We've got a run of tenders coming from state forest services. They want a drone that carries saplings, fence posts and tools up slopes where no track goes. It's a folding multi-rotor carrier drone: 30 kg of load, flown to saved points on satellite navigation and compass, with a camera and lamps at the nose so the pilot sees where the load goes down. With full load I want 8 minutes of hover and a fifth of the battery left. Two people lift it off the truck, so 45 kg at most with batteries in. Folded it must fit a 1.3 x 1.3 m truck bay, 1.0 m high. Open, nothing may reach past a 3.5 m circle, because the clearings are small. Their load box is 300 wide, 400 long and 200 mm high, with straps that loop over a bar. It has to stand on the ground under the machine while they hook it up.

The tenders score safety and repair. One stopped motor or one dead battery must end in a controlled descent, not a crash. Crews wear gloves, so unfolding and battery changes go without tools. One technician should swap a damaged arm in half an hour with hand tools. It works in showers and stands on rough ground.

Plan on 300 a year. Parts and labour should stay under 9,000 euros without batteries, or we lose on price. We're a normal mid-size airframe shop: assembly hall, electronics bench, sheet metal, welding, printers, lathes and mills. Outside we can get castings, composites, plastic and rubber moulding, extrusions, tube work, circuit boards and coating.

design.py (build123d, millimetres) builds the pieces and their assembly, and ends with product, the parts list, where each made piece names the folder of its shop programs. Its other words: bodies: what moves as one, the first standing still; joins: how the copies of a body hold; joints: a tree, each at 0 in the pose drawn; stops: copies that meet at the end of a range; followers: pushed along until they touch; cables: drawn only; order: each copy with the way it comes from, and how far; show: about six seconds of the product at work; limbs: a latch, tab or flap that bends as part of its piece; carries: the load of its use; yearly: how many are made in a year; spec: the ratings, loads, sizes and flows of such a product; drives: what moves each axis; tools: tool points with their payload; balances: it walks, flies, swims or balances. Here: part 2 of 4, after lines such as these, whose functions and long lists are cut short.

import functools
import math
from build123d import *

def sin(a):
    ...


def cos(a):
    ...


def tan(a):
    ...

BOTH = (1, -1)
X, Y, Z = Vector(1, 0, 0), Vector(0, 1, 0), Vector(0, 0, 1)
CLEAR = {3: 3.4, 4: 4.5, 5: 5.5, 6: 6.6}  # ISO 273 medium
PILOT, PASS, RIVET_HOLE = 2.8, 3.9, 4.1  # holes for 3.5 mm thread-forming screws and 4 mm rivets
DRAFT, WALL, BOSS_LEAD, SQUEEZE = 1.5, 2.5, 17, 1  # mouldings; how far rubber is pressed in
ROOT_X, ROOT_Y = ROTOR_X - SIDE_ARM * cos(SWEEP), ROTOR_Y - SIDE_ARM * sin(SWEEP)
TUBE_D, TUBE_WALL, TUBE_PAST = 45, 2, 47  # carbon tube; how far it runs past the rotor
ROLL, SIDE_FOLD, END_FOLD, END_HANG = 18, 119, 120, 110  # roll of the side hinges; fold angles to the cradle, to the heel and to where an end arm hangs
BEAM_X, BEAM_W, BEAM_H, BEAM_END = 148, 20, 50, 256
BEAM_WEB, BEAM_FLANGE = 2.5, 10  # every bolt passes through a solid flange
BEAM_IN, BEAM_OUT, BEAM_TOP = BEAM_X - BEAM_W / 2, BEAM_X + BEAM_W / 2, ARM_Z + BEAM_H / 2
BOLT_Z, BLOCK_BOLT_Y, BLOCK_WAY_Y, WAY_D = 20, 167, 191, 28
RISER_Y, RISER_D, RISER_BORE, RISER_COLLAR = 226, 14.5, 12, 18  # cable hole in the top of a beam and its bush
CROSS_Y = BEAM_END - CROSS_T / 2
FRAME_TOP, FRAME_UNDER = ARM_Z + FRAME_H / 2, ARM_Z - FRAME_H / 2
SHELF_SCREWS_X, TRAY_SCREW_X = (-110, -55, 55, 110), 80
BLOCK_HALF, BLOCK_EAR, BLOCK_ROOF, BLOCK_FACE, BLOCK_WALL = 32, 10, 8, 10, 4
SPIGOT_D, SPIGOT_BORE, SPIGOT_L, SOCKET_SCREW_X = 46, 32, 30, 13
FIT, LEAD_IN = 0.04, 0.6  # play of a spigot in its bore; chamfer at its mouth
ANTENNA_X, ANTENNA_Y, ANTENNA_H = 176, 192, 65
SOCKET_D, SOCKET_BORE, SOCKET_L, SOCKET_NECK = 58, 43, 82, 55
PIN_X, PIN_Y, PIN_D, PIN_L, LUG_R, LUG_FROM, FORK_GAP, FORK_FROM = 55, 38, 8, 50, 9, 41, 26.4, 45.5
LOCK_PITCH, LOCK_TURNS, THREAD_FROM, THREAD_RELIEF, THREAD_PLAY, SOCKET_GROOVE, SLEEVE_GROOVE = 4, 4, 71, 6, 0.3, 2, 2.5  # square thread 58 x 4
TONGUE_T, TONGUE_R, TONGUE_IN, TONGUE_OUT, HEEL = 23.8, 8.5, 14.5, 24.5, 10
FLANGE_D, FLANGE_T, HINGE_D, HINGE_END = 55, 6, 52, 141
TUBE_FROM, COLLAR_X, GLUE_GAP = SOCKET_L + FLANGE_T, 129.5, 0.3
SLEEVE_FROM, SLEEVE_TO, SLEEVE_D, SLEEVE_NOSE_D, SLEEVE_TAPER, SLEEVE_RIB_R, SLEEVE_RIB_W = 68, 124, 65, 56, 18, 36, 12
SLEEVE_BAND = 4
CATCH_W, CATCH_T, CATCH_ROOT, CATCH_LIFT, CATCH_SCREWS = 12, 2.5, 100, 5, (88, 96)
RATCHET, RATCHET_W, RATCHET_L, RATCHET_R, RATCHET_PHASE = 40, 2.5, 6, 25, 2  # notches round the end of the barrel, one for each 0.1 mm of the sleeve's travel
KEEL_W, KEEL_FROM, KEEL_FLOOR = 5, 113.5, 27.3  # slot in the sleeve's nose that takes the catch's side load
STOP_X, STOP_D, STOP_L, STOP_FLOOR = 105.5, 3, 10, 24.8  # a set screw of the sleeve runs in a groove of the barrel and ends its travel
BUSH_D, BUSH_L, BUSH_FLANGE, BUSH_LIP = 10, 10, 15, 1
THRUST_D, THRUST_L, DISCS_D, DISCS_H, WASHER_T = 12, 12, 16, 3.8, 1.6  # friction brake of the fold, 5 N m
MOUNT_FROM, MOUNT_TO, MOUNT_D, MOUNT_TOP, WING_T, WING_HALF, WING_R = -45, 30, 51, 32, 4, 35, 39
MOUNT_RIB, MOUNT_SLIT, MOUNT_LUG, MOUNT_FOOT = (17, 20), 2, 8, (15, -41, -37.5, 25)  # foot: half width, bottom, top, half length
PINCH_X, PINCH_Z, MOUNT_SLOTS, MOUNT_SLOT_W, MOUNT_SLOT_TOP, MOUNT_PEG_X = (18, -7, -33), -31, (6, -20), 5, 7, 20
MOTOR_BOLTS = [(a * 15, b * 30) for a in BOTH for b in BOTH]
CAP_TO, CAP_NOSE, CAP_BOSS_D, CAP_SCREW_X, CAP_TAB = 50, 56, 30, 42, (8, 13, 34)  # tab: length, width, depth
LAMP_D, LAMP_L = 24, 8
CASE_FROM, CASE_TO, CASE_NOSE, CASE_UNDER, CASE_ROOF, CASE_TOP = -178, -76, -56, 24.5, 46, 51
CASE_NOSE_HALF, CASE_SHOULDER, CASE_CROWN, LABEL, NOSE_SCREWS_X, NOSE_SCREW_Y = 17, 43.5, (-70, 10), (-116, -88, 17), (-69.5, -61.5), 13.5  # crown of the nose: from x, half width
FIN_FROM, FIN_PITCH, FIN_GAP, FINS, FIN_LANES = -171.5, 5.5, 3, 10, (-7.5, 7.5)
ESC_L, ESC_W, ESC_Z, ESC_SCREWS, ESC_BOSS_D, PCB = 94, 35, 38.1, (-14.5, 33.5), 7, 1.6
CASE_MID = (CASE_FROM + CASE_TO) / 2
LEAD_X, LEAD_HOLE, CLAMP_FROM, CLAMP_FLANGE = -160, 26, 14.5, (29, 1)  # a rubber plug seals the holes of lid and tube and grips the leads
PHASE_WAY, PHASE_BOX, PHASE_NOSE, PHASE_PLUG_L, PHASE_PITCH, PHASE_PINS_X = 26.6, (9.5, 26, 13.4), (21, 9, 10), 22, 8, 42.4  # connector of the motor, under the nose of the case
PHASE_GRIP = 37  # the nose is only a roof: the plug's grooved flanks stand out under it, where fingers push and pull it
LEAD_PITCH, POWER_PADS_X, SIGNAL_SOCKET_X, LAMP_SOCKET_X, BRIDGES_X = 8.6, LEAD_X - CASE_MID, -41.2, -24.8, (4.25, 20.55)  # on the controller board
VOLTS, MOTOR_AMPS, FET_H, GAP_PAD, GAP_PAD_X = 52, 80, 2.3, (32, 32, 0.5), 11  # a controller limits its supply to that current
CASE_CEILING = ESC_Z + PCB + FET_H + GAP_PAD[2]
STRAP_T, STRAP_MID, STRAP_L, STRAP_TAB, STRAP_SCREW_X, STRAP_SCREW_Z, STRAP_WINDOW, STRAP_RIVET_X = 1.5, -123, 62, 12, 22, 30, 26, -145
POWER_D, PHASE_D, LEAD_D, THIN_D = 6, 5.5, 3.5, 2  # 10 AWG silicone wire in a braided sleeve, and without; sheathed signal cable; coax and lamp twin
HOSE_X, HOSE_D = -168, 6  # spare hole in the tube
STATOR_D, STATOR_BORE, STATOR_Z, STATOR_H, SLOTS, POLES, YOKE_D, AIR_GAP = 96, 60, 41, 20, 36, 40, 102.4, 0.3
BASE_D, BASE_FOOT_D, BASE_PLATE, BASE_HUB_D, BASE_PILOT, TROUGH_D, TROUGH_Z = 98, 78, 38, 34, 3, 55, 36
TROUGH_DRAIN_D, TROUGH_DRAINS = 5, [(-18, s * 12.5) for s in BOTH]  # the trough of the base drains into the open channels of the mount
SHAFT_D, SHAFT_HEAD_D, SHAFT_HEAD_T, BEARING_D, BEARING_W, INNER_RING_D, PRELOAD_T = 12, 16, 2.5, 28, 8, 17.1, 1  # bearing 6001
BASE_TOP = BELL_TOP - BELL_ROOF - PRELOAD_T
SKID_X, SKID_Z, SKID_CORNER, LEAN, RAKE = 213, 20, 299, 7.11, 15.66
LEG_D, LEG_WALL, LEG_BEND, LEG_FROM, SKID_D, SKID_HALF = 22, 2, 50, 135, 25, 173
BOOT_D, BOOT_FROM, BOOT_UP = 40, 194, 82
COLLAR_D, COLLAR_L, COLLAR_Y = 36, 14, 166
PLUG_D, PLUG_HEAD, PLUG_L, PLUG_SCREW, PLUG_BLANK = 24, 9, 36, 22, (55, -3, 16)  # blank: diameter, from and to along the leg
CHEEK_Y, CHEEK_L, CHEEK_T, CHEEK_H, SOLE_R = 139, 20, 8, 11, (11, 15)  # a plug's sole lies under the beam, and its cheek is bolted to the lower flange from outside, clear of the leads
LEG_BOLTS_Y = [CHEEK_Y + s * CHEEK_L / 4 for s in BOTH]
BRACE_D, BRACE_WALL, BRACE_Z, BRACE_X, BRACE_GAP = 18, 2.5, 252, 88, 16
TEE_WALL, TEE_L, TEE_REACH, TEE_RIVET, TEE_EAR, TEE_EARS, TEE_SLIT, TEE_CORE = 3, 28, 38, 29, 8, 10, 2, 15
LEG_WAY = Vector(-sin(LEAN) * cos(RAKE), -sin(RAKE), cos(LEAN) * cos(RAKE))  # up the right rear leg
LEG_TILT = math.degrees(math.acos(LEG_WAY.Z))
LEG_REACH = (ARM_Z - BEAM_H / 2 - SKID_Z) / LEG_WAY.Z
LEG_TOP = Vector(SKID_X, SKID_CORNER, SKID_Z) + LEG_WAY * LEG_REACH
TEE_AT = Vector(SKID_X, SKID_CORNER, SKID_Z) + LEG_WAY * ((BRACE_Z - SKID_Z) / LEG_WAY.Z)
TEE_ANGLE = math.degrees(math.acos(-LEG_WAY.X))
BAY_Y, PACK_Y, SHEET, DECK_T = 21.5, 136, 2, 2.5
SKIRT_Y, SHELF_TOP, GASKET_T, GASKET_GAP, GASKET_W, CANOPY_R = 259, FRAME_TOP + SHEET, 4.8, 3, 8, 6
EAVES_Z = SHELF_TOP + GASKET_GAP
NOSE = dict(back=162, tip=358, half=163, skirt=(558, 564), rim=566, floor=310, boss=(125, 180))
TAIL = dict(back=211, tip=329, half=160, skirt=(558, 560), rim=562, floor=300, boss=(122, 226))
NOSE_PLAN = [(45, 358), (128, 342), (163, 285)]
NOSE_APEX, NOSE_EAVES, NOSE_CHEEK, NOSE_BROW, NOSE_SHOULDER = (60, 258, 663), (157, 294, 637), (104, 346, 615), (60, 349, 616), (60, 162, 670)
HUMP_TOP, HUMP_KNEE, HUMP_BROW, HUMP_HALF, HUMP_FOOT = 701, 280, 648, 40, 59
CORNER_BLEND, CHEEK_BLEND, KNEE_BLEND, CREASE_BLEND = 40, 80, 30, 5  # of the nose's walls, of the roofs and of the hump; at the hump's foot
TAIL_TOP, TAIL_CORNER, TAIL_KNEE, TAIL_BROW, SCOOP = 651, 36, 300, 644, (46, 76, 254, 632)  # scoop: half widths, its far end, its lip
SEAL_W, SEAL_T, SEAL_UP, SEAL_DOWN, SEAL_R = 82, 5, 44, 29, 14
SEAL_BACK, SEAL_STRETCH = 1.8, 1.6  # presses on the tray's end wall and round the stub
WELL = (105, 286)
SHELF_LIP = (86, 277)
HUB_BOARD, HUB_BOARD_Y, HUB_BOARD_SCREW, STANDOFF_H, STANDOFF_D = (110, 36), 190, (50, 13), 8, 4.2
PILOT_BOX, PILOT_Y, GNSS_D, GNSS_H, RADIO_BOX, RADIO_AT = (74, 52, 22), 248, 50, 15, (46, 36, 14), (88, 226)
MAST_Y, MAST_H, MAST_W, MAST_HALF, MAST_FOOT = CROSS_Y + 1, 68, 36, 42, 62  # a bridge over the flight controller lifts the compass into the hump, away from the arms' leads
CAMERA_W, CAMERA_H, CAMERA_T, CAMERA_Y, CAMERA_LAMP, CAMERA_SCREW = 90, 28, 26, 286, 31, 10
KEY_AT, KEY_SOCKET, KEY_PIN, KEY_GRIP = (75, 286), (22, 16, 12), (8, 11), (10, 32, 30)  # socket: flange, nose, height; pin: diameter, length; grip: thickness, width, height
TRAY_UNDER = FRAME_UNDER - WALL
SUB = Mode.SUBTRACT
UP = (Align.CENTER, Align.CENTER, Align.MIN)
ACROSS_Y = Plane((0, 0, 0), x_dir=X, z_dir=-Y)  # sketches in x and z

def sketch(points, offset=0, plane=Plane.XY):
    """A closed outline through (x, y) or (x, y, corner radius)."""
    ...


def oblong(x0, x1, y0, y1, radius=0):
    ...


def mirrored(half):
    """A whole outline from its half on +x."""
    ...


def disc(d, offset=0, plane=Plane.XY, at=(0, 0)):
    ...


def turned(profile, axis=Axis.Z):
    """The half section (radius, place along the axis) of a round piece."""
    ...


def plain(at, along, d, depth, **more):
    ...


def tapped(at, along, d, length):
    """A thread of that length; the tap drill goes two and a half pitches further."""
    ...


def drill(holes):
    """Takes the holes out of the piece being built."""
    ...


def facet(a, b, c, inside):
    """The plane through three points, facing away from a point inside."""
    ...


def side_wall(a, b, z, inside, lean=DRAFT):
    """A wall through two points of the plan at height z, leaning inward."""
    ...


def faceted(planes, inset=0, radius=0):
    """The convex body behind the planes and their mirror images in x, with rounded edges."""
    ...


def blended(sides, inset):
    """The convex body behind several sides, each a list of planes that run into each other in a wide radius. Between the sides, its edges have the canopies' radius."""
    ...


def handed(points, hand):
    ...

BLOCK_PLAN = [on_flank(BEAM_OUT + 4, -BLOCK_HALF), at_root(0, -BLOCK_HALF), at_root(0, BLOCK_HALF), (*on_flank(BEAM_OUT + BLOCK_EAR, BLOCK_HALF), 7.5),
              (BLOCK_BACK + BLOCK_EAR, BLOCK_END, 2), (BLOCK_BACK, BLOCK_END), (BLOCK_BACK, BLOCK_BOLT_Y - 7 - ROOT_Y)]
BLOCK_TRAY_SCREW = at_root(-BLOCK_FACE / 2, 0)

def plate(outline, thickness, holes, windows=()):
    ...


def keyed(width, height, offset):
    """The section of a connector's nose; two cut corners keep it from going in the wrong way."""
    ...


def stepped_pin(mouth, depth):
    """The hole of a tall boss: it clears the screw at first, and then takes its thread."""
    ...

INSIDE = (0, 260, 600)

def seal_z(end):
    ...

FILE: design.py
def nose_walls():
    z, plan = NOSE["skirt"][0], NOSE_PLAN + [(NOSE["half"], NOSE["back"])]
    return [side_wall(a, b, z, INSIDE) for a, b in zip(plan, plan[1:])]


@functools.cache
def nose_skin(inset=0):
    z, back, tip = NOSE["skirt"][0], NOSE["back"], NOSE["tip"]
    across = lambda p: (-p[0], *p[1:])
    roof = [facet(NOSE_APEX, NOSE_SHOULDER, NOSE_EAVES, INSIDE), facet(NOSE_APEX, NOSE_EAVES, NOSE_CHEEK, INSIDE), facet(NOSE_APEX, across(NOSE_APEX), NOSE_BROW, INSIDE)]
    shoulders = blended([(nose_walls() + [side_wall((0, tip - 2), (1, tip - 2), z, INSIDE)], CORNER_BLEND), (roof, CHEEK_BLEND), ([side_wall((0, back + 2), (1, back + 2), EAVES_Z, INSIDE)], 0)], inset)
    knee, brow = (HUMP_HALF, HUMP_KNEE, HUMP_TOP), (HUMP_HALF + 4, tip, HUMP_BROW)
    top, flanks = [Plane.XY.offset(HUMP_TOP), facet(knee, across(knee), brow, INSIDE)], [facet(knee, (HUMP_HALF, back, HUMP_TOP), (HUMP_FOOT, back, NOSE_APEX[2]), INSIDE), facet(knee, brow, NOSE_BROW, INSIDE)]
    walls = [side_wall((0, back), (1, back), EAVES_Z, INSIDE), side_wall((0, tip + 1), (1, tip + 1), z, INSIDE), side_wall((HUMP_FOOT + 5, 0), (HUMP_FOOT + 5, 1), z, INSIDE)]
    hump = blended([(top, KNEE_BLEND), (flanks, KNEE_BLEND), (walls, 0)], inset)
    with BuildPart() as skin:
        add([shoulders, hump])
        split(bisect_by=Plane.XY.offset(TRAY_UNDER))
        fillet([e for e in new_edges(shoulders, hump, combined=skin.part) if e.center().Z > TRAY_UNDER + 1], CREASE_BLEND + inset)
    return skin.part


@functools.cache
def tail_skin(inset=0):
    half, back, tip, under = TAIL["half"], TAIL["back"] - 1.5, TAIL["tip"] + 1, 550
    near, far, end, lip = SCOOP
    scoop = [facet((near, end, TAIL_TOP), (-near, end, TAIL_TOP), (near, TAIL["back"], lip), (0, 220, 660)),
             facet((near, end, TAIL_TOP), (far + 12, TAIL["back"], TAIL_TOP), (near + 6, TAIL["back"], lip), (0, 220, 660))]
    walls = [side_wall((half, 0), (half, 1), under, INSIDE), side_wall((0, tip), (1, tip), under, INSIDE)]
    roof = [Plane.XY.offset(TAIL_TOP), facet((0, TAIL_KNEE, TAIL_TOP), (1, TAIL_KNEE, TAIL_TOP), (0, tip, TAIL_BROW), INSIDE)]
    body, hollow = blended([(walls, TAIL_CORNER), (roof, CHEEK_BLEND), ([side_wall((0, back), (1, back), under, INSIDE)], 0)], inset), faceted(scoop, -inset)
    with BuildPart() as skin:
        add(body)
        add(hollow, mode=SUB)
        fillet(skin.edges(Select.LAST), CANOPY_R - inset)
    return skin.part


def under_canopy(end):
    """All that lies below a canopy's rim."""
    low, high = end["skirt"]
    rim = [(100, 400), (100, EAVES_Z), (SKIRT_Y - 1, EAVES_Z), (SKIRT_Y + 2, low), (end["tip"] - 25, high), (420, high), (420, 400)]
    return Solid.extrude(sketch(rim, -240, Plane.YZ), X * 480)


def arm_notch(end):
    top = seal_z(end) + SEAL_UP
    notch = mirrored([(SEAL_W / 2 + 1.6, 540), (SEAL_W / 2 + 0.2, top + 0.1, SEAL_R)])
    return Solid.extrude(sketch(notch, 12 - end["tip"], ACROSS_Y), Y * 24)


def canopy_screws(end):
    return [(s * x, y) for x, y in (WELL, end["boss"]) for s in BOTH]


def canopy_bosses(end, skin):
    bosses = []
    for x, y in canopy_screws(end):
        foot = Plane((x, y, SHELF_TOP))
        boss = Solid.make_cone(3.8, 4.5, 70, foot) & skin(WALL / 2)
        bosses.append(boss.cut(stepped_pin(foot, 50) & skin(WALL)))
    return bosses


def canopy(end, skin):
    outer, room, bosses = skin(), skin(WALL), canopy_bosses(end, skin)
    with BuildPart() as shell:
        add(outer)
        add([room, under_canopy(end), arm_notch(end)], mode=SUB)
        add(bosses)
    return shell.part


def make_front_canopy():
    return canopy(NOSE, nose_skin)


def make_rear_canopy():
    return canopy(TAIL, tail_skin)


def tray_pan(end, inset=0):
    rim, tip, x = end["rim"], end["tip"] - SEAL_T, end["half"] - 4
    if end is NOSE:
        walls = [Plane(w.origin - w.z_dir * 4 + Z * 8, z_dir=(w.z_dir.X, w.z_dir.Y, -0.06)) for w in nose_walls()]
    else:
        walls = [side_wall(a, b, rim, INSIDE, -3) for a, b in (((x, 0), (x, 1)), ((x, tip - 24), (x - 24, tip)))]
    slope = facet((0, end["floor"], TRAY_UNDER), (1, end["floor"], TRAY_UNDER), (0, tip, rim - 4), INSIDE)
    pan = faceted([slope, side_wall((0, tip), (1, tip), rim, INSIDE, -3), Plane((0, 0, TRAY_UNDER), z_dir=-Z)], inset)
    return (pan & faceted(walls, inset, (CORNER_BLEND - 4 - inset) * (end is NOSE))).solid()


def under_tray(end):
    """All that lies below a tray's rim."""
    rim = [(100, 400), (100, FRAME_UNDER), (BEAM_END + 1, FRAME_UNDER), (BEAM_END + 2.5, end["rim"]), (420, end["rim"]), (420, 400)]
    return Solid.extrude(sketch(rim, -280, Plane.YZ), X * 560)


TRAY_FLANGE = mirrored([(BEAM_OUT + 2, CROSS_Y - 10, 4), (BEAM_OUT + 2, BLOCK_BOLT_Y + 5, 3), (BEAM_OUT + 32, BLOCK_BOLT_Y - 1, 6), (ROOT_X + BLOCK_PLAN[1][0], ROOT_Y + BLOCK_PLAN[1][1], 3),
                        (ROOT_X + BLOCK_PLAN[2][0] - 3, ROOT_Y + BLOCK_PLAN[2][1] + 7, 12), (BEAM_OUT + 14, BEAM_END + 1, 6)])
TRAY_SCREWS = [(s * x, y) for x, y in ((TRAY_SCREW_X, CROSS_Y + 1), (ROOT_X + BLOCK_TRAY_SCREW[0], ROOT_Y + BLOCK_TRAY_SCREW[1])) for s in BOTH]
WELL_TOP = SHELF_TOP - WALL


def tray_wells():
    return [Solid.make_cone(5.2, 4.1, WELL_TOP - TRAY_UNDER, Plane((s * WELL[0], WELL[1], TRAY_UNDER))) for s in BOTH]


def tray(end):
    pan, room = tray_pan(end), tray_pan(end, WALL)
    with BuildPart() as part:
        add(pan)
        add(room, mode=SUB)
        add(under_tray(end), mode=Mode.INTERSECT)
        extrude(sketch(oblong(-240, 240, 0, BEAM_END), TRAY_UNDER), amount=WALL, mode=SUB)
        extrude(sketch(TRAY_FLANGE, TRAY_UNDER), amount=WALL)
        with Locations(*[(s * WELL[0], WELL[1], FRAME_UNDER) for s in BOTH]):
            Cone(7.4, 6.2, SHELF_TOP - FRAME_UNDER, align=UP)
        add(tray_wells(), mode=SUB)
        drill([plain((s * WELL[0], WELL[1], WELL_TOP), Z, PASS, WALL) for s in BOTH] + [plain((*p, TRAY_UNDER), Z, CLEAR[4], WALL) for p in TRAY_SCREWS])
        if end is NOSE:
            drill([plain((s * CAMERA_SCREW, CAMERA_Y, TRAY_UNDER), Z, CLEAR[3], WALL) for s in BOTH] + [plain((-CAMERA_LAMP, CAMERA_Y, TRAY_UNDER), Z, 8, WALL), plain((*KEY_AT, TRAY_UNDER), Z, KEY_SOCKET[1] + 0.2, WALL)])
    return part.part


def make_front_tray():
    return tray(NOSE)


def make_rear_tray():
    return tray(TAIL)


def make_arm_seal():
    with BuildPart() as seal:
        extrude(sketch(mirrored([(SEAL_W / 2 + 1 + SQUEEZE, -SEAL_DOWN, 2), (SEAL_W / 2 + 0.2 + SQUEEZE, SEAL_UP + 0.1 + SQUEEZE, SEAL_R)]), SEAL_T), amount=-SEAL_T - SEAL_BACK)
        for face, depth in ((SEAL_T, -1.5), (-SEAL_BACK, SEAL_BACK)):
            extrude(sketch(mirrored([(SEAL_W / 2 - 6, 3 - SEAL_DOWN, 2), (SEAL_W / 2 - 6, SEAL_UP - 6, SEAL_R - 6)]), face), amount=depth, mode=SUB)
        Cylinder((SPIGOT_D - SEAL_STRETCH) / 2, 3 * SEAL_T, mode=SUB)
    return seal.part


def shelf_plan(end):
    x = end["half"] - 1
    return mirrored([(x, end["back"] - 1, 3), (x, BEAM_END, 2), (SHELF_LIP[0] + 8, BEAM_END, 4), (*SHELF_LIP, 6)])


def shelf_holes(end):
    holes = [(x, CROSS_Y + 1, CLEAR[4]) for x in SHELF_SCREWS_X] + [(s * end["boss"][0], end["boss"][1], PASS) for s in BOTH] + [(s * BEAM_X, RISER_Y, RISER_D) for s in BOTH]
    return holes + [(a * HUB_BOARD_SCREW[0], HUB_BOARD_Y + b * HUB_BOARD_SCREW[1], STANDOFF_D) for a in BOTH for b in BOTH if end is NOSE]


def make_front_shelf():
    return plate(shelf_plan(NOSE), SHEET, shelf_holes(NOSE))


def make_rear_shelf():
    return plate(shelf_plan(TAIL), SHEET, shelf_holes(TAIL))


def make_riser_bush():
    """Lines the cable holes of a beam and a shelf, and is caught between them; z = 0 is the beam's top."""
    r, collar, gap = RISER_D / 2, RISER_COLLAR / 2, FRAME_TOP - BEAM_TOP
    with BuildPart() as bush:
        revolve(turned([(RISER_BORE / 2, -BEAM_FLANGE), (r - 0.2, -BEAM_FLANGE), (r, 0), (collar, 0), (collar - 0.2, gap), (r, gap), (r - 0.1, gap + SHEET), (RISER_BORE / 2, gap + SHEET)]), Axis.Z)
    return bush.part


def gasket_plan(end):
    x, y = end["half"] - 1, end["back"] - 1
    half = [(x, y, 3), (x, BEAM_END - 1), (x - GASKET_W + 2, BEAM_END - 1), (x - GASKET_W + 2, y + GASKET_W, 6)]
    return mirrored(half)


def make_front_gasket():
    return plate(gasket_plan(NOSE), GASKET_T, [])


def make_rear_gasket():
    return plate(gasket_plan(TAIL), GASKET_T, [])


HUB_BOARD_PLAN = oblong(-HUB_BOARD[0] / 2, HUB_BOARD[0] / 2, -HUB_BOARD[1] / 2, HUB_BOARD[1] / 2, 2)
HUB_BOARD_HOLES = [(a * HUB_BOARD_SCREW[0], b * HUB_BOARD_SCREW[1], 3.2) for a in BOTH for b in BOTH]


def make_hub_board():
    return plate(HUB_BOARD_PLAN, PCB, HUB_BOARD_HOLES)


def make_key_socket():
    """Its flange lies on the floor of the front tray, z = 0, and takes the pull on the key; its nose looks down."""
    (flange, nose, height), bore = KEY_SOCKET, KEY_PIN[0] / 2
    with BuildPart() as socket:
        revolve(turned([(0, height), (nose / 2, height), (nose / 2, 2), (flange / 2, 2), (flange / 2, 0), (nose / 2, 0), (nose / 2, -WALL - 1), (bore, -WALL - 1), (bore, height - 3), (0, height - 3)]), Axis.Z)
    return socket.part


def make_start_key():
    """Its pin stands in the socket, above z = 0."""
    (d, length), (thick, width, drop) = KEY_PIN, KEY_GRIP
    with BuildPart() as key:
        extrude(sketch(oblong(-width / 2, width / 2, -drop, 0, 4), plane=Plane.YZ), amount=thick / 2, both=True)
        extrude(disc(d + FIT), amount=length)  # grips in its socket
        chamfer(key.edges().group_by(Axis.Z)[-1], LEAD_IN)
    return key.part


def make_camera():
    """Camera between two lamps; it looks along +z."""
    with BuildPart() as camera:
        with BuildSketch():
            SlotOverall(CAMERA_W, CAMERA_H)
            RectangleRounded(36, CAMERA_H + 6, 8)
        extrude(amount=CAMERA_T)
        with Locations((0, 0, CAMERA_T)):
            Cylinder(9, 8, align=UP)
        with Locations((0, 0, CAMERA_T + 7), *[(s * CAMERA_LAMP, 0, CAMERA_T - 1) for s in BOTH]):
            Cylinder(7, 1, align=UP, mode=SUB)
        with Locations(*[(s * CAMERA_SCREW, 0, 0) for s in BOTH]):
            Cylinder(3 / 2, 8, align=UP, mode=SUB)
    return camera.part


def make_camera_lens():
    with BuildPart() as lens:
        revolve(turned([(0, 0), (7, 0), (7, 1.5), (5, 3, 4), (0, 3)]), Axis.Z)
    return lens.part


def make_module(length, width, height):
    """A sealed avionics unit on its adhesive pad, with a ribbed lid."""
    with BuildPart() as module:
        extrude(sketch(oblong(-length / 2, length / 2, -width / 2, width / 2, 4)), amount=height)
        chamfer(module.edges().group_by(Axis.Z)[-1], 1.5)
        with Locations((0, 0, height)):
            with GridLocations(8, 1, int(length / 8) - 2, 1):
                Box(3, width - 10, 2, mode=SUB)
    return module.part


def make_satellite_receiver():
    with BuildPart() as puck:
        revolve(turned([(0, 0), (GNSS_D / 2, 0), (GNSS_D / 2, GNSS_H, 6), (0, GNSS_H)]), Axis.Z)
    return puck.part


MAST_HOLES = [plain((x, 0, SHEET), -Z, CLEAR[4], SHEET) for x in SHELF_SCREWS_X[1:3]]


def make_receiver_mast():
    """Its feet lie under the two middle screws of the front shelf."""
    inner = MAST_HALF - SHEET
    outside = mirrored([(MAST_FOOT, SHEET), (MAST_HALF, SHEET, SHEET), (MAST_HALF, MAST_H, 2 * SHEET)])
    inside = mirrored([(MAST_FOOT, 0), (inner, 0, 2 * SHEET), (inner, MAST_H - SHEET, SHEET)])
    with BuildPart() as mast:
        extrude(sketch(outside + inside[::-1], plane=ACROSS_Y), amount=MAST_W / 2, both=True)
        drill(MAST_HOLES)
    return mast.part


def make_antenna():
    with BuildPart() as antenna:
        revolve(turned([(0, -BLOCK_ROOF), (4, -BLOCK_ROOF), (4, 0), (13.5, 0), (13.5, 9), (12, 11), (12, 26), (10, 29), (10, ANTENNA_H, 2), (0, ANTENNA_H)]), Axis.Z)
    return antenna.part


# ---------------------------------------------------------------- landing gear

UP_LEG = Vector(-sin(RAKE), cos(RAKE), 0)  # a leg lies in its own xy plane, its foot along -x from the corner at the origin
BEND_REACH = LEG_BEND * tan((90 + RAKE) / 2)
LEG_HOLES = [plain(p + Z * (LEG_D / 2), -Z, CLEAR[4], LEG_D + 1) for p in (X * (COLLAR_Y - SKID_CORNER), UP_LEG * (LEG_REACH - PLUG_HEAD - PLUG_SCREW))]


def leg_path(back, up):
    middle = Vector(-BEND_REACH, LEG_BEND) + Vector(sin((90 + RAKE) / 2), -cos((90 + RAKE) / 2)) * LEG_BEND
    return Wire([Edge.make_line(X * -back, X * -BEND_REACH), Edge.make_three_point_arc(X * -BEND_REACH, middle, UP_LEG * BEND_REACH), Edge.make_line(UP_LEG * BEND_REACH, UP_LEG * up)])


def bent(d, bore, back, up):
    with BuildPart() as tube:
        with BuildSketch(Plane.YZ.offset(-back)):
            Circle(d / 2)
            if bore:
                Circle(bore / 2, mode=SUB)
        sweep(path=leg_path(back, up))
    return tube.part


def make_leg():
    tube = bent(LEG_D, LEG_D - 2 * LEG_WALL, SKID_CORNER - LEG_FROM, LEG_REACH - PLUG_HEAD)
    with BuildPart() as leg:
        add(tube)
        drill(LEG_HOLES)
    return leg.part


def make_boot():
    return bent(BOOT_D, LEG_D, SKID_CORNER - BOOT_FROM, BOOT_UP)


SKID_BORE = LEG_D + 0.2
SKID_HOLES = [plain((s * COLLAR_Y, 0, SKID_D / 2), -Z, CLEAR[4], SKID_D + 1) for s in BOTH]
CROSS_BRACE_HALF, LONG_BRACE_HALF = round(TEE_AT.X - BRACE_GAP, 1), round(TEE_AT.Y - BRACE_GAP, 1)


def brace_holes(half, sides):
    return [plain((s * (half + BRACE_GAP - TEE_RIVET), 0, side * BRACE_D / 2), Z * -side, RIVET_HOLE, BRACE_WALL + 2) for s, side in zip(BOTH, sides)]


CROSS_BRACE_HOLES, LONG_BRACE_HOLES = brace_holes(CROSS_BRACE_HALF, (-1, 1)), brace_holes(LONG_BRACE_HALF, (1, 1))


def straight(d, bore, half, holes):
    with BuildPart() as tube:
        with BuildSketch(Plane.YZ):
            Circle(d / 2)
            Circle(bore / 2, mode=SUB)
        extrude(amount=half, both=True)
        drill(holes)
    return tube.part


def make_skid():
    return straight(SKID_D, SKID_BORE, SKID_HALF, SKID_HOLES)


def make_cross_brace():
    return straight(BRACE_D, BRACE_D - 2 * BRACE_WALL, CROSS_BRACE_HALF, CROSS_BRACE_HOLES)


def make_long_brace():
    return straight(BRACE_D, BRACE_D - 2 * BRACE_WALL, LONG_BRACE_HALF, LONG_BRACE_HOLES)


COLLAR_PROFILE = [(COLLAR_D / 2 - 1, -COLLAR_L / 2), (COLLAR_D / 2, 1 - COLLAR_L / 2), (COLLAR_D / 2, COLLAR_L / 2 - 1), (COLLAR_D / 2 - 1, COLLAR_L / 2)]
COLLAR_BORE = SKID_D + 0.2
COLLAR_HOLES = [plain((0, 0, COLLAR_D / 2), -Z, CLEAR[4], 7, countersink=10), tapped((0, 0, -COLLAR_D / 2), Z, 4, 7.5)]


def make_skid_collar():
    with BuildPart() as collar:
        revolve(turned([(COLLAR_BORE / 2, -COLLAR_L / 2), *COLLAR_PROFILE, (COLLAR_BORE / 2, COLLAR_L / 2)], Axis.X), Axis.X)
        drill(COLLAR_HOLES)
    return collar.part


PLUG_SPIGOT = LEG_D - 2 * LEG_WALL - 0.2
PLUG_PROFILE = [(PLUG_SPIGOT / 2 - 1, -PLUG_HEAD - PLUG_L), (PLUG_SPIGOT / 2, 1 - PLUG_HEAD - PLUG_L), (PLUG_SPIGOT / 2, -PLUG_HEAD), (PLUG_D / 2, -PLUG_HEAD), (PLUG_BLANK[0] / 2, PLUG_BLANK[1])]
PLUG_FACE = Plane((0, 0, 0), x_dir=(cos(LEG_TILT), 0, -sin(LEG_TILT)), z_dir=(sin(LEG_TILT), 0, cos(LEG_TILT)))  # lies under the beam
PLUG_CLOCK = math.degrees(math.acos(sin(LEAN) / sin(LEG_TILT)))  # from the way it tilts to the leg's cross screw
PLUG_SWING = math.degrees(math.atan2(-LEG_WAY.Y, -LEG_WAY.X))  # and, under the beam, to the cheek
CHEEK_X, CHEEK_FROM, CHEEK_TO, SOLE_UNDER = BEAM_OUT - LEG_TOP.X, CHEEK_Y - CHEEK_L / 2 - LEG_TOP.Y, CHEEK_Y + CHEEK_L / 2 - LEG_TOP.Y, -13
CHEEK_PLAN = oblong(CHEEK_X, CHEEK_X + CHEEK_T, CHEEK_FROM, CHEEK_TO)
SOLE_PLAN = [(CHEEK_X + CHEEK_T, CHEEK_FROM), (CHEEK_X + CHEEK_T, CHEEK_TO), (CHEEK_X + 3, CHEEK_TO, 7.5), (CHEEK_X - 4, SOLE_R[1], 8), (-SOLE_R[0], SOLE_R[1], 10), (-SOLE_R[0], -8, 10),
             (CHEEK_X - 4, CHEEK_FROM, 6)]  # hollowed round the tip of the corner block


def sole(hand):
    """The face under the beam, with x toward the cheek."""
    return Plane((0, 0, 0), x_dir=PLUG_FACE.x_dir * cos(PLUG_SWING) + Y * hand * sin(PLUG_SWING), z_dir=PLUG_FACE.z_dir)


def plug_holes(hand):
    way, face = Vector(cos(PLUG_CLOCK), hand * sin(PLUG_CLOCK), 0), sole(hand)
    bolts = [plain(face.from_local_coords((CHEEK_X + CHEEK_T, hand * (LEG_TOP.Y - y), BEAM_H / 2 - BOLT_Z)), -face.x_dir, CLEAR[5], CHEEK_T + 1) for y in LEG_BOLTS_Y]
    return bolts + [tapped(way * (PLUG_SPIGOT / 2) - Z * (PLUG_HEAD + PLUG_SCREW), -way, 4, PLUG_SPIGOT + 2)]


def make_leg_plug(hand=1):
    face, (d, _, top) = sole(hand), PLUG_BLANK
    with BuildPart() as plug:
        extrude(sketch(handed(CHEEK_PLAN, -hand), plane=face), amount=CHEEK_H)
        chamfer(plug.faces().sort_by(Axis((0, 0, 0), face.z_dir))[-1].edges(), LEAD_IN)
        extrude(sketch(handed(SOLE_PLAN, -hand), plane=face), amount=SOLE_UNDER)
        extrude(disc(PLUG_D, -PLUG_HEAD), amount=-PLUG_L)
        revolve(turned([(0, -PLUG_HEAD - PLUG_L), *PLUG_PROFILE, (d / 2, top), (0, top)]), Axis.Z, mode=Mode.INTERSECT)
        drill(plug_holes(hand))
    return plug.part


def make_leg_plug_a():
    return make_leg_plug(1)


def make_leg_plug_b():
    return make_leg_plug(-1)


def tee_ring(angle):
    """A tee's socket lies along +x; its ring is on this plane's normal."""
    return Plane((0, 0, 0), x_dir=(sin(angle), -cos(angle), 0), z_dir=(cos(angle), sin(angle), 0))


def tee_cores(d, angle, past=0):
    """The bore and slit of a tee's ring, the seat of its brace, and the core, square to the ring, that hollows the socket down to it."""
    ring, middle = tee_ring(angle), X * ((BRACE_GAP + TEE_REACH) / 2)
    clamp = disc(d + 0.1).fuse(sketch(oblong(-d / 2 - TEE_WALL - TEE_EAR - 1, 0, -TEE_SLIT / 2, TEE_SLIT / 2))).clean()
    core = Solid.make_cylinder(TEE_CORE / 2, middle.X + past, Plane(middle - ring.x_dir * middle.X, z_dir=ring.x_dir))
    return (Solid.extrude(ring.offset(-TEE_L / 2 - past) * clamp.face(), ring.z_dir * (TEE_L + 2 * past)), Solid.make_cylinder(BRACE_D / 2 + 0.05, TEE_REACH - BRACE_GAP + past, Plane.YZ.offset(BRACE_GAP)),
            core.cut(Solid.make_cylinder(d / 2 + TEE_WALL - 0.5, 2 * TEE_L, ring.offset(-TEE_L))))


def tee_pinch(d, angle):
    return tee_ring(angle).x_dir * -(d / 2 + TEE_WALL + TEE_EAR / 2 - 0.5)


def tee(d, angle):
    ring, pinch, ear = tee_ring(angle), tee_pinch(d, angle), TEE_EARS / 2
    with BuildPart() as part:
        extrude(disc(d + 2 * TEE_WALL, plane=ring), amount=TEE_L / 2, both=True)
        extrude(disc(BRACE_D + 2 * TEE_WALL - 1, plane=Plane.YZ), amount=TEE_REACH)
        for s in BOTH:
            extrude(Rot(0, 0, angle - 90) * sketch(oblong(-d / 2 - TEE_WALL - TEE_EAR, -d / 2, -7, 7, 2)), amount=s * ear, taper=2)
        add(list(tee_cores(d, angle)), mode=SUB)
        drill([plain(pinch + Z * ear, -Z, CLEAR[3], 2 * ear), plain((TEE_RIVET, 0, 0), Z, RIVET_HOLE, BRACE_D)])
    return part.part


def make_leg_tee():
    return tee(LEG_D, TEE_ANGLE)


def make_brace_tee():
    return tee(BRACE_D, 90)


# ---------------------------------------------------------------- folding joint

SOCKET_R, EAR_Z, EAR_R, SOCKET_MOUTH = SOCKET_D / 2, 22, 8, 1
FORK_SEAT = TONGUE_T / 2 + BUSH_LIP  # the lower bush is pressed on the lower ear by a sleeve that slides in the upper one
PIN_HOLES = [plain((PIN_X, PIN_Y, EAR_Z), -Z, PIN_D - 0.2, 2 * EAR_Z + 2, ream=PIN_D),
             plain((PIN_X, PIN_Y, EAR_Z), -Z, THRUST_D - 0.2, EAR_Z - FORK_SEAT + 2, ream=THRUST_D, countersink=THRUST_D + 1)]
LUG_PLAN = [(LUG_FROM, 0), (PIN_X + LUG_R, 0), (PIN_X + LUG_R, PIN_Y + LUG_R, EAR_R), (LUG_FROM, PIN_Y + LUG_R)]
FORK_SLOT = oblong(TONGUE_IN - 2, 2 * PIN_Y, -FORK_SEAT, FORK_GAP - FORK_SEAT)
RELIEF_FROM = THREAD_FROM - THREAD_RELIEF
SOCKET_GROOVE_X = RELIEF_FROM + 0.5
SINK_5 = 0.6  # a countersunk head lies this far under the crown of the barrel
SOCKET_HOLES = [plain(Vector(SOCKET_SCREW_X, SOCKET_R * cos(a), SOCKET_R * sin(a)), (0, -cos(a), -sin(a)), CLEAR[5], 8, countersink=11.2 + 2 * SINK_5) for a in range(0, 360, 90)]


def lock_groove(inner, outer, start, width, turns):
    """Turns of a right-handed square groove about x; the first begins on +y, at that x."""
    path = Wire([Edge.make_helix(LOCK_PITCH, LOCK_PITCH, inner / 2)])
    turn = Solid.sweep(turned(oblong(inner / 2, outer / 2, 0, width)), path, is_frenet=True)
    return [Plane.YZ.offset(start + k * LOCK_PITCH) * turn for k in range(turns)]

def make_hinge_socket():
    grooves = lock_groove(SOCKET_NECK, SOCKET_D + 1, SOCKET_GROOVE_X, SOCKET_GROOVE, LOCK_TURNS + 1)
    with BuildPart() as socket:
        revolve(turned([(0, 0), (SOCKET_R, 0), (SOCKET_R, RELIEF_FROM), (SOCKET_NECK / 2 - 0.2, RELIEF_FROM), (SOCKET_NECK / 2 - 0.2, THREAD_FROM), (SOCKET_R, THREAD_FROM),
                        (SOCKET_R, SOCKET_L), (0, SOCKET_L)], Axis.X), Axis.X)
        for groove in grooves:
            add(groove, mode=SUB)
        extrude(sketch(LUG_PLAN), amount=SOCKET_R, both=True)
        for s in BOTH:
            extrude(sketch(oblong(0, SOCKET_L, SOCKET_R + 0.5, 2 * PIN_Y), s * EAR_Z), amount=s * SOCKET_R, mode=SUB)
        revolve(turned([(0, 0), (SPIGOT_D / 2 + 0.6, 0), (SPIGOT_D / 2, 0.6), (SPIGOT_D / 2, SPIGOT_L), (SOCKET_BORE / 2, SPIGOT_L), (SOCKET_BORE / 2, SOCKET_L - SOCKET_MOUTH),
                        (SOCKET_BORE / 2 + SOCKET_MOUTH, SOCKET_L), (0, SOCKET_L)], Axis.X), Axis.X, mode=SUB)
        extrude(sketch(FORK_SLOT, FORK_FROM, Plane.YZ), amount=SOCKET_L, mode=SUB)
        drill(SOCKET_HOLES + PIN_HOLES)
    return socket.part


HEEL_REACH, HEEL_ANGLE = PIN_X - FORK_FROM, 180 - END_FOLD  # the tongue's heel lies on the fork's floor at the end of the fold
TONGUE_PLAN = [(SOCKET_L + 1, TONGUE_IN), (SOCKET_L + 1, TONGUE_OUT + 6), (SOCKET_L, TONGUE_OUT + 6), (SOCKET_L, TONGUE_OUT, 4.5), (PIN_X + HEEL, TONGUE_OUT, 4.5),
               (PIN_X + HEEL, PIN_Y + (HEEL_REACH - HEEL * cos(HEEL_ANGLE)) / sin(HEEL_ANGLE)), (PIN_X + (HEEL_REACH - TONGUE_R * sin(HEEL_ANGLE)) / cos(HEEL_ANGLE), PIN_Y + TONGUE_R),
               (PIN_X - TONGUE_R, PIN_Y + TONGUE_R, TONGUE_R), (PIN_X - TONGUE_R, PIN_Y - 6, 8), (PIN_X + 3, TONGUE_IN, 8)]
SINK_4, TONGUE_NECK = 0.5, SOCKET_L - 6
HINGE_HOLES = [plain((COLLAR_X, 0, s * HINGE_D / 2), Z * -s, RIVET_HOLE, 6, countersink=7.5 + 2 * SINK_4) for s in BOTH]
BUSH_HOLE = plain((PIN_X, PIN_Y, TONGUE_T / 2), -Z, BUSH_D - 0.2, TONGUE_T + 3, ream=BUSH_D)
STOP_GROOVE = (STOP_X - STOP_D / 2 - 0.5, STOP_X + STOP_D / 2 + LOCK_TURNS * LOCK_PITCH)
NOTCH = oblong(RATCHET_R - RATCHET_W / 2, HINGE_D / 2 + RATCHET_W, -RATCHET_W / 2, RATCHET_W / 2, RATCHET_W / 2)


def make_hinge_half():
    with BuildPart() as half:
        extrude(sketch(TONGUE_PLAN), amount=TONGUE_T / 2, both=True)
        revolve(turned(oblong(FLANGE_D / 2, PIN_Y, TONGUE_NECK, TUBE_FROM), Axis.X), Axis.X, mode=SUB)
        revolve(turned([(WAY_D / 2, SOCKET_L), (FLANGE_D / 2, SOCKET_L), (FLANGE_D / 2, TUBE_FROM), (HINGE_D / 2, TUBE_FROM), (HINGE_D / 2, HINGE_END - 0.6), (HINGE_D / 2 - 0.6, HINGE_END),
                        ((TUBE_D + GLUE_GAP) / 2 + 0.6, HINGE_END), ((TUBE_D + GLUE_GAP) / 2, HINGE_END - 0.6), ((TUBE_D + GLUE_GAP) / 2, TUBE_FROM), (WAY_D / 2, TUBE_FROM)], Axis.X), Axis.X)
        revolve(turned(oblong(STOP_FLOOR, HINGE_D, *STOP_GROOVE), Axis.X), Axis.X, mode=SUB)
        with BuildSketch(Plane.YZ.offset(HINGE_END)):
            with PolarLocations(0, RATCHET, -RATCHET_PHASE):
                add(sketch(NOTCH))
        extrude(amount=-RATCHET_L, mode=SUB)
        drill(HINGE_HOLES + [BUSH_HOLE])
    return half.part


SLEEVE_BORE, SLEEVE_CORE, SLEEVE_ROOT = HINGE_D + 0.2, SOCKET_NECK + THREAD_PLAY, SOCKET_D + THREAD_PLAY
SLEEVE_GROOVE_X = SOCKET_GROOVE_X + SOCKET_GROOVE - LOCK_PITCH  # the loaded flanks meet
SLEEVE_HOLES = [tapped((x, -SLEEVE_RIB_R, 0), Y, 3, 5) for x in CATCH_SCREWS] + [tapped((STOP_X, SLEEVE_RIB_R, 0), -Y, STOP_D, STOP_L + 1.5)]
KEEL_SLOT = oblong(KEEL_FROM - KEEL_W / 2, SLEEVE_TO + KEEL_W, -KEEL_W / 2, KEEL_W / 2, KEEL_W / 2)


def sleeve_section():
    with BuildSketch() as section:
        Circle(SLEEVE_D / 2)
        RectangleRounded(2 * SLEEVE_RIB_R, SLEEVE_RIB_W, 1)
    return section.face()


def make_lock_sleeve():
    outside, relief = SLEEVE_RIB_R + 1, SLEEVE_ROOT / 2 + 0.2
    grooves = lock_groove(SLEEVE_CORE - 1, SLEEVE_ROOT, SLEEVE_GROOVE_X, SLEEVE_GROOVE, LOCK_TURNS + 1)
    with BuildPart() as sleeve:
        extrude(Plane.YZ.offset(SLEEVE_FROM) * sleeve_section(), amount=SLEEVE_TO - SLEEVE_FROM)
        revolve(turned([(SLEEVE_CORE / 2, SLEEVE_FROM), (SLEEVE_D / 2 + 0.2, SLEEVE_FROM), (outside, SLEEVE_FROM + SLEEVE_BAND), (outside, SLEEVE_TO - SLEEVE_TAPER), (SLEEVE_NOSE_D / 2, SLEEVE_TO),
                        (SLEEVE_BORE / 2, SLEEVE_TO), (SLEEVE_BORE / 2, TUBE_FROM), (relief, TUBE_FROM), (relief, TUBE_FROM - THREAD_RELIEF),
                        (SLEEVE_CORE / 2, TUBE_FROM - THREAD_RELIEF)], Axis.X), Axis.X, mode=Mode.INTERSECT)
        for groove in grooves:
            add(groove, mode=SUB)
        extrude(sketch(KEEL_SLOT, KEEL_FLOOR, ACROSS_Y), amount=SLEEVE_RIB_R, mode=SUB)
        drill(SLEEVE_HOLES)
    return sleeve.part


CATCH_BACK, CATCH_END, CATCH_CHIN = -SLEEVE_RIB_R - CATCH_T, HINGE_END + 3, -HINGE_D / 2 - 3
CATCH_PLAN = [(CATCH_SCREWS[0] - 6, -SLEEVE_RIB_R), (CATCH_SCREWS[0] - 6, CATCH_BACK, 1), (SLEEVE_TO, CATCH_BACK, 2), (SLEEVE_TO + 3, CATCH_BACK - 2, 2), (CATCH_END, CATCH_BACK - 2, 1.5), (CATCH_END, CATCH_BACK + 3, 1),
              (HINGE_END, CATCH_CHIN, 1), (SLEEVE_TO + 2, CATCH_CHIN, 1), (SLEEVE_TO - 2, -SLEEVE_RIB_R, 3)]
CATCH_KEEL = oblong(KEEL_FROM, SLEEVE_TO + 2.5, CATCH_BACK + 1.5, -KEEL_FLOOR - 0.5)
TOOTH_TIP, TOOTH_NECK, TOOTH_HALF = 0.2 - RATCHET_R, -HINGE_D / 2 - 0.3, 2.2
CATCH_TOOTH = [(HINGE_END, CATCH_CHIN - 1), (HINGE_END, TOOTH_TIP), (HINGE_END - 4, TOOTH_TIP), (HINGE_END - 9, CATCH_CHIN - 1)]  # its ramp rides up on the barrel's end
TOOTH_SECTION = [(TOOTH_TIP, -0.3), (TOOTH_TIP, 0), (TOOTH_NECK, TOOTH_HALF), (CATCH_BACK, TOOTH_HALF), (CATCH_BACK, -TOOTH_HALF), (TOOTH_NECK - 1.5, -TOOTH_HALF), (TOOTH_NECK, -0.3)]  # clicks on as the sleeve is tightened, and bars the way back
CATCH_CELL = [(SLEEVE_TO + 1, CATCH_BACK + 1.8), (SLEEVE_TO + 4, CATCH_BACK + 0.2), (CATCH_END - 2.5, CATCH_BACK + 0.2), (HINGE_END - 1.5, CATCH_CHIN - 2.2), (SLEEVE_TO + 3, CATCH_CHIN - 2.2)]
CATCH_HOLES = [plain((x, CATCH_BACK, 0), Y, CLEAR[3], CATCH_T + 1) for x in CATCH_SCREWS]


def make_safety_catch():
    with BuildPart() as catch:
        for s in BOTH:
            extrude(sketch(CATCH_TOOTH), amount=s * (TOOTH_HALF + 1), taper=0.5)
        extrude(sketch(TOOTH_SECTION, SLEEVE_TO, Plane.YZ), amount=CATCH_END - SLEEVE_TO, mode=Mode.INTERSECT)
        for s in BOTH:
            extrude(sketch(CATCH_PLAN), amount=s * CATCH_W / 2, taper=0.5)
            extrude(sketch(CATCH_KEEL), amount=s * (KEEL_W / 2 - 0.1), taper=0.5)
            extrude(sketch(CATCH_CELL, s * CATCH_W / 2), amount=-s * (CATCH_W - CATCH_T) / 2, taper=1, mode=SUB)
        drill(CATCH_HOLES)
    return catch.part


def make_arm_tube(length, rolls):
    """Roll-wrapped carbon tube, bought ground, cut and drilled; the rivets' holes suit each roll of the hinge, and those of the mount's screws set the rotor's axis upright."""
    r, through, end = TUBE_D / 2, TUBE_WALL + 4, length + TUBE_PAST
    with BuildPart() as tube:
        revolve(turned([(r - TUBE_WALL, TUBE_FROM), (r - LEAD_IN, TUBE_FROM), (r, TUBE_FROM + LEAD_IN), (r, end - LEAD_IN), (r - LEAD_IN, end), (r - TUBE_WALL, end)], Axis.X), Axis.X)
        drill([plain((COLLAR_X, -r * sin(a), r * cos(a)), (0, sin(a), -cos(a)), RIVET_HOLE, TUBE_D) for a in rolls])
        drill([plain((length + LEAD_X, 0, r), -Z, LEAD_HOLE, r), plain((length + STRAP_RIVET_X, 0, -r), Z, RIVET_HOLE, through), plain((length + MOUNT_PEG_X, r, 0), -Y, RIVET_HOLE, TUBE_D),
               plain((length + CAP_SCREW_X, 0, -r), Z, PASS, through), plain((length + HOSE_X, -r * cos(30), -r * sin(30)), (0, cos(30), sin(30)), HOSE_D, through)])
    return tube.part


CLAMP_TOP = CASE_UNDER + CLAMP_FLANGE[1]
CLAMP_HOLES = [plain((CASE_MID + x - LEAD_X, y, CLAMP_TOP), -Z, d, CLAMP_TOP - CLAMP_FROM)
               for x, y, d in (*[(POWER_PADS_X, s * LEAD_PITCH / 2, POWER_D) for s in BOTH], (SIGNAL_SOCKET_X, 0, LEAD_D), (LAMP_SOCKET_X, 0, THIN_D))]


def make_lead_clamp():
    """Its flange lies on the controller's lid."""
    r = (LEAD_HOLE + SQUEEZE) / 2
    with BuildPart() as clamp:
        revolve(turned([(0, CLAMP_FROM), (r - 1, CLAMP_FROM), (r, CLAMP_FROM + 1.5), (r, CASE_UNDER), (CLAMP_FLANGE[0] / 2, CASE_UNDER), (CLAMP_FLANGE[0] / 2, CLAMP_TOP), (0, CLAMP_TOP)]), Axis.Z)
        drill(CLAMP_HOLES)
    return clamp.part


# ---------------------------------------------------------------- pod

WING_UNDER = MOUNT_TOP - WING_T
FOOT_ENDS = [oblong(s * MOUNT_FOOT[3], s * 70, MOUNT_FOOT[2] + 2, -70, 5.2) for s in BOTH]
MOUNT_TOP_HOLES = [plain((*p, MOUNT_TOP), -Z, CLEAR[4], WING_T + 1) for p in MOTOR_BOLTS]
MOUNT_DRAINS = [plain((*p, MOUNT_TOP), -Z, TROUGH_DRAIN_D, WING_T + 1) for p in TROUGH_DRAINS]
PINCH_HOLES = [h for x in PINCH_X for h in (plain((x, -MOUNT_LUG, PINCH_Z), Y, CLEAR[4], MOUNT_LUG - 0.8), tapped((x, MOUNT_LUG, PINCH_Z), -Y, 4, MOUNT_LUG + 0.5))]
MOUNT_PEG_HOLES = [tapped((MOUNT_PEG_X, s * MOUNT_D / 2, 0), Y * -s, 4, 5) for s in BOTH]  # the screws' tips peg the mount to the tube, and set its roll


def mount_section():
    half, under, top, _ = MOUNT_FOOT
    with BuildSketch() as section:
        add(sketch(mirrored([(half, under, 1), (half, top, 1), (MOUNT_LUG, top, 1), (MOUNT_LUG, 0), (MOUNT_RIB[1], 0), (MOUNT_RIB[1], WING_UNDER, 1.5), (WING_HALF, WING_UNDER, 1), (WING_HALF, MOUNT_TOP, 1)])))
        with Locations(*[(s * (MOUNT_RIB[0] + 8) / 2, WING_UNDER - 10) for s in BOTH]):
            RectangleRounded(MOUNT_RIB[0] - 8, 20, 1, mode=SUB)
        Circle(MOUNT_D / 2)
        Circle(TUBE_D / 2 + 0.05, mode=SUB)
    return section.face()


def make_motor_mount():
    with BuildPart() as mount:
        extrude(Plane.YZ.offset(MOUNT_FROM) * mount_section(), amount=MOUNT_TO - MOUNT_FROM)
        with BuildSketch(Plane.XY.offset(MOUNT_D / 2 + 0.5)):
            Rectangle(4 * WING_R, 4 * WING_R)
            Circle(WING_R, mode=SUB)
        extrude(amount=MOUNT_TOP, mode=SUB)
        extrude(disc(BASE_HUB_D, MOUNT_TOP), amount=-BASE_PILOT - 2, mode=SUB)
        for plan in FOOT_ENDS + [oblong(x - MOUNT_SLOT_W / 2, x + MOUNT_SLOT_W / 2, -50, MOUNT_SLOT_TOP) for x in MOUNT_SLOTS]:
            extrude(sketch(plan, plane=ACROSS_Y), amount=MOUNT_D, both=True, mode=SUB)
        extrude(sketch(oblong(-60, 60, -60, 0), plane=ACROSS_Y), amount=MOUNT_SLIT / 2, both=True, mode=SUB)
        drill(MOUNT_TOP_HOLES + MOUNT_DRAINS + PINCH_HOLES + MOUNT_PEG_HOLES)
    return mount.part


CAP_PARTING = CAP_SCREW_X - CAP_TAB[0] / 2
CAP_ROOM = [(0, MOUNT_TO), (TUBE_D / 2 + 0.35, MOUNT_TO), (TUBE_D / 2 + 0.1, TUBE_PAST), (4, TUBE_PAST), (4, CAP_TO), (0, CAP_TO)]
CAP_HOLES = [plain((CAP_SCREW_X, 0, -CAP_TAB[2]), Z, PILOT, CAP_TAB[2] - 18)]  # the screw's tip pegs the cap to the tube


def make_end_cap():
    r = MOUNT_D / 2
    with BuildPart() as cap:
        revolve(turned([(0, MOUNT_TO), (r - 0.2, MOUNT_TO), (r, CAP_PARTING), (r - 0.3, CAP_TO, 3), (CAP_BOSS_D / 2 + 0.2, CAP_TO), (CAP_BOSS_D / 2, CAP_NOSE, 1), (LAMP_D / 2 + 0.15, CAP_NOSE),
                        (LAMP_D / 2 + 0.05, CAP_TO), (0, CAP_TO)], Axis.X), Axis.X)
        extrude(sketch(oblong(-CAP_TAB[1] / 2, CAP_TAB[1] / 2, -CAP_TAB[2], 2 - r, 2), CAP_PARTING, Plane.YZ), amount=CAP_TAB[0], taper=1)
        for k in range(6):
            rib = sketch([(CAP_TO - 1, LAMP_D / 2 + 1), (CAP_NOSE - 1, LAMP_D / 2 + 1), (CAP_NOSE - 1, CAP_BOSS_D / 2 + 1), (CAP_TO - 1, r - 2.5)])
            extrude(Rot(30 + 60 * k, 0, 0) * rib, amount=1, both=True)
        revolve(turned(CAP_ROOM, Axis.X), Axis.X, mode=SUB)
        drill(CAP_HOLES)
    return cap.part


def make_arm_lamp():
    with BuildPart() as lamp:
        revolve(turned([(0, 0), (LAMP_D / 2, 0), (LAMP_D / 2, LAMP_L - 2), (LAMP_D / 2 - 4, LAMP_L, 5), (0, LAMP_L)], Axis.X), Axis.X)
    return lamp.part


CASE_HALF = TUBE_D / 2
CASE_PLAN = [(x, s * y, r) for s in BOTH for x, y, r in [(CASE_FROM, CASE_HALF, 4), (CASE_TO, CASE_HALF, 1.3), (CASE_TO, CASE_NOSE_HALF, 4.2), (CASE_NOSE, CASE_NOSE_HALF, 2)][::s]]
CASE_ROOM = oblong(CASE_MID - ESC_L / 2 - 1, CASE_MID + ESC_L / 2 + 1, -ESC_W / 2 - 0.5, ESC_W / 2 + 0.5, 4.2)
CASE_RECESS = oblong(CASE_MID - ESC_L / 2 + 1, CASE_MID + ESC_L / 2 - 1, 1 - ESC_W / 2, ESC_W / 2 - 1, 4.2)
PHASE_CHANNEL, PHASE_CEILING = oblong(CASE_MID, CASE_NOSE + 20, -PHASE_WAY / 2, PHASE_WAY / 2), ESC_Z + 0.1
NOSE_ROOM, NOSE_CROWN = oblong(CASE_TO, CASE_NOSE + 20, -TUBE_D, TUBE_D), oblong(CASE_CROWN[0], CASE_NOSE + 5, -CASE_CROWN[1], CASE_CROWN[1], 2)
PHASE_X, PHASE_Z = CASE_MID + ESC_L / 2, ESC_Z - PHASE_BOX[2] / 2
FIN_GAPS = [FIN_FROM + k * FIN_PITCH for k in range(FINS)]
CASE_VALLEY = (LABEL[1], CASE_TO - 5)
CASE_BOARD_HOLES = [tapped((CASE_MID + x, 0, ESC_Z + PCB), Z, 3, 4.2) for x in ESC_SCREWS]
CASE_SIDE_HOLES = [tapped((STRAP_MID + a * STRAP_SCREW_X, b * CASE_HALF, STRAP_SCREW_Z), Y * -b, 3, 6) for a in BOTH for b in BOTH]
CASE_NOSE_HOLES = [tapped((x, s * NOSE_SCREW_Y, CASE_SHOULDER), -Z, 3, CASE_SHOULDER - PHASE_CEILING + 1.5) for x in NOSE_SCREWS_X for s in BOTH]  # the screws' tips peg the motor's plug


def make_controller_case():
    with BuildPart() as case:
        extrude(sketch(CASE_PLAN, CASE_UNDER), amount=CASE_TOP - CASE_UNDER)
        chamfer(case.edges().group_by(Axis.Z)[-1], 1)
        for x0, x1 in [CASE_VALLEY] + [(x - FIN_GAP / 2, x + FIN_GAP / 2) for x in FIN_GAPS]:
            extrude(sketch(oblong(x0, x1, -TUBE_D, TUBE_D), CASE_ROOF), amount=CASE_TOP, mode=SUB)
        with BuildSketch(Plane.XY.offset(CASE_SHOULDER)):
            add(sketch(NOSE_ROOM))
            add(sketch(NOSE_CROWN), mode=SUB)
        extrude(amount=CASE_TOP, mode=SUB)
        for y in FIN_LANES:
            extrude(sketch(oblong(FIN_GAPS[0], FIN_GAPS[-1], y - FIN_GAP / 2, y + FIN_GAP / 2), CASE_ROOF), amount=CASE_TOP, mode=SUB)
        extrude(sketch(CASE_ROOM, CASE_UNDER), amount=ESC_Z + PCB - CASE_UNDER, mode=SUB)
        extrude(sketch(CASE_RECESS, CASE_UNDER), amount=CASE_CEILING - CASE_UNDER, mode=SUB)
        for plan in (PHASE_CHANNEL, NOSE_ROOM):
            extrude(sketch(plan, CASE_UNDER), amount=PHASE_CEILING - CASE_UNDER, mode=SUB)
        with Locations(*[hole["at"] for hole in CASE_BOARD_HOLES]):
            Cylinder(ESC_BOSS_D / 2, CASE_CEILING - ESC_Z - PCB, align=UP)
        drill(CASE_BOARD_HOLES + CASE_SIDE_HOLES + CASE_NOSE_HOLES)
    return case.part


def make_controller_lid():
    return plate(CASE_PLAN, SHEET, [(LEAD_X, 0, LEAD_HOLE)])


ESC_PLAN = oblong(-ESC_L / 2, ESC_L / 2, -ESC_W / 2, ESC_W / 2, 4)
ESC_HOLES = [(x, 0, 3.2) for x in ESC_SCREWS]
LEAD_PIN_D, PHASE_PIN_D = 4.4, 4.2


def make_controller_board():
    return plate(ESC_PLAN, PCB, ESC_HOLES + [(POWER_PADS_X, s * LEAD_PITCH / 2, LEAD_PIN_D) for s in BOTH] + [(PHASE_PINS_X, k * PHASE_PITCH, PHASE_PIN_D) for k in (-1, 0, 1)])


def make_thermal_pad():
    with BuildPart() as pad:
        Box(*GAP_PAD, align=UP)
    return pad.part


def make_phase_socket():
    """Hangs under the board and shuts the end of the case; its own nose starts at the board's edge, x = 0."""
    (length, width, height), (nose_w, nose_h, reach) = PHASE_BOX, PHASE_NOSE
    with BuildPart() as socket:
        extrude(sketch(oblong(-width / 2, width / 2, -height / 2, height / 2, 0.8), plane=Plane.YZ), amount=-length)
        extrude(keyed(nose_w + FIT, nose_h + FIT, 0), amount=reach)  # grips in its plug
        chamfer(socket.faces().sort_by(Axis.X)[-1].edges(), 1)
    return socket.part


def make_phase_plug():
    (_, width, height), (nose_w, nose_h, reach) = PHASE_BOX, PHASE_NOSE
    with BuildPart() as plug:
        extrude(sketch(oblong(-width / 2, width / 2, 0.1 - height / 2, height / 2 - 0.1, 0.8), plane=Plane.YZ), amount=PHASE_PLUG_L)
        chamfer(plug.faces().sort_by(Axis.X)[0].edges(), LEAD_IN)
        extrude(sketch(oblong(CASE_TO - PHASE_X + 0.5, PHASE_PLUG_L, -PHASE_GRIP / 2, PHASE_GRIP / 2, 1)), amount=height / 2 - 0.1, both=True)
        extrude(keyed(nose_w, nose_h, 0), amount=reach + 0.3, mode=SUB)
        with Locations(*[(x - PHASE_X, s * PHASE_GRIP / 2) for x in NOSE_SCREWS_X for s in BOTH]):
            Box(CLEAR[3], PHASE_GRIP - 2 * NOSE_SCREW_Y + CLEAR[3], height, mode=SUB)  # grooves of the grip
    return plug.part


STRAP_EDGE, STRAP_TOP = TUBE_D / 2, STRAP_SCREW_Z + STRAP_TAB / 2
STRAP_SIDE = mirrored([(STRAP_L / 2, -TUBE_D), (STRAP_L / 2, STRAP_EDGE), (STRAP_SCREW_X + STRAP_TAB / 2, STRAP_EDGE), (STRAP_SCREW_X + STRAP_TAB / 2, STRAP_TOP, 3),
                       (STRAP_SCREW_X - STRAP_TAB / 2, STRAP_TOP, 3), (STRAP_SCREW_X - STRAP_TAB / 2, STRAP_EDGE)])
STRAP_ARCH = mirrored([(STRAP_WINDOW / 2, -TUBE_D), (STRAP_WINDOW / 2, 8, 8)])
STRAP_HOLES = [plain((STRAP_RIVET_X - STRAP_MID, 0, -TUBE_D / 2 - STRAP_T), Z, RIVET_HOLE, STRAP_T + 1)]


def make_controller_strap():
    r, R = TUBE_D / 2, TUBE_D / 2 + STRAP_T
    with BuildPart() as strap:
        extrude(sketch([(R, STRAP_TOP), (R, -R, R), (-R, -R, R), (-R, STRAP_TOP), (-r, STRAP_TOP), (-r, -r, r), (r, -r, r), (r, STRAP_TOP)], plane=Plane.YZ), amount=STRAP_L / 2, both=True)
        extrude(sketch(STRAP_SIDE, plane=ACROSS_Y), amount=TUBE_D, both=True, mode=Mode.INTERSECT)
        extrude(sketch(STRAP_ARCH, plane=ACROSS_Y), amount=TUBE_D, both=True, mode=SUB)
        drill(STRAP_HOLES + [plain((s * STRAP_SCREW_X, R, STRAP_SCREW_Z), -Y, CLEAR[3], 2 * R) for s in BOTH])
    return strap.part


# ---------------------------------------------------------------- motor

BASE_UNDER, STATOR_SEAT = MOUNT_TOP - BASE_PILOT, (STATOR_BORE - 0.06) / 2
BASE_LOWER = [((BASE_HUB_D - FIT) / 2 - 0.5, BASE_UNDER), ((BASE_HUB_D - FIT) / 2, BASE_UNDER + 0.5), ((BASE_HUB_D - FIT) / 2, MOUNT_TOP), (BASE_FOOT_D / 2, MOUNT_TOP), (BASE_D / 2, BASE_PLATE - 1.5)]
BASE_UPPER = [(BASE_D / 2, BASE_PLATE), (STATOR_SEAT + 1.5, BASE_PLATE), (STATOR_SEAT + 1.5, STATOR_Z), (STATOR_SEAT, STATOR_Z), (STATOR_SEAT, STATOR_Z + STATOR_H - 0.5), (STATOR_SEAT - 0.5, STATOR_Z + STATOR_H),
              (BASE_HUB_D / 2, STATOR_Z + STATOR_H), (BASE_HUB_D / 2, BASE_TOP)]
BEARING_SEAT = (BEARING_D - 0.014) / 2  # N7
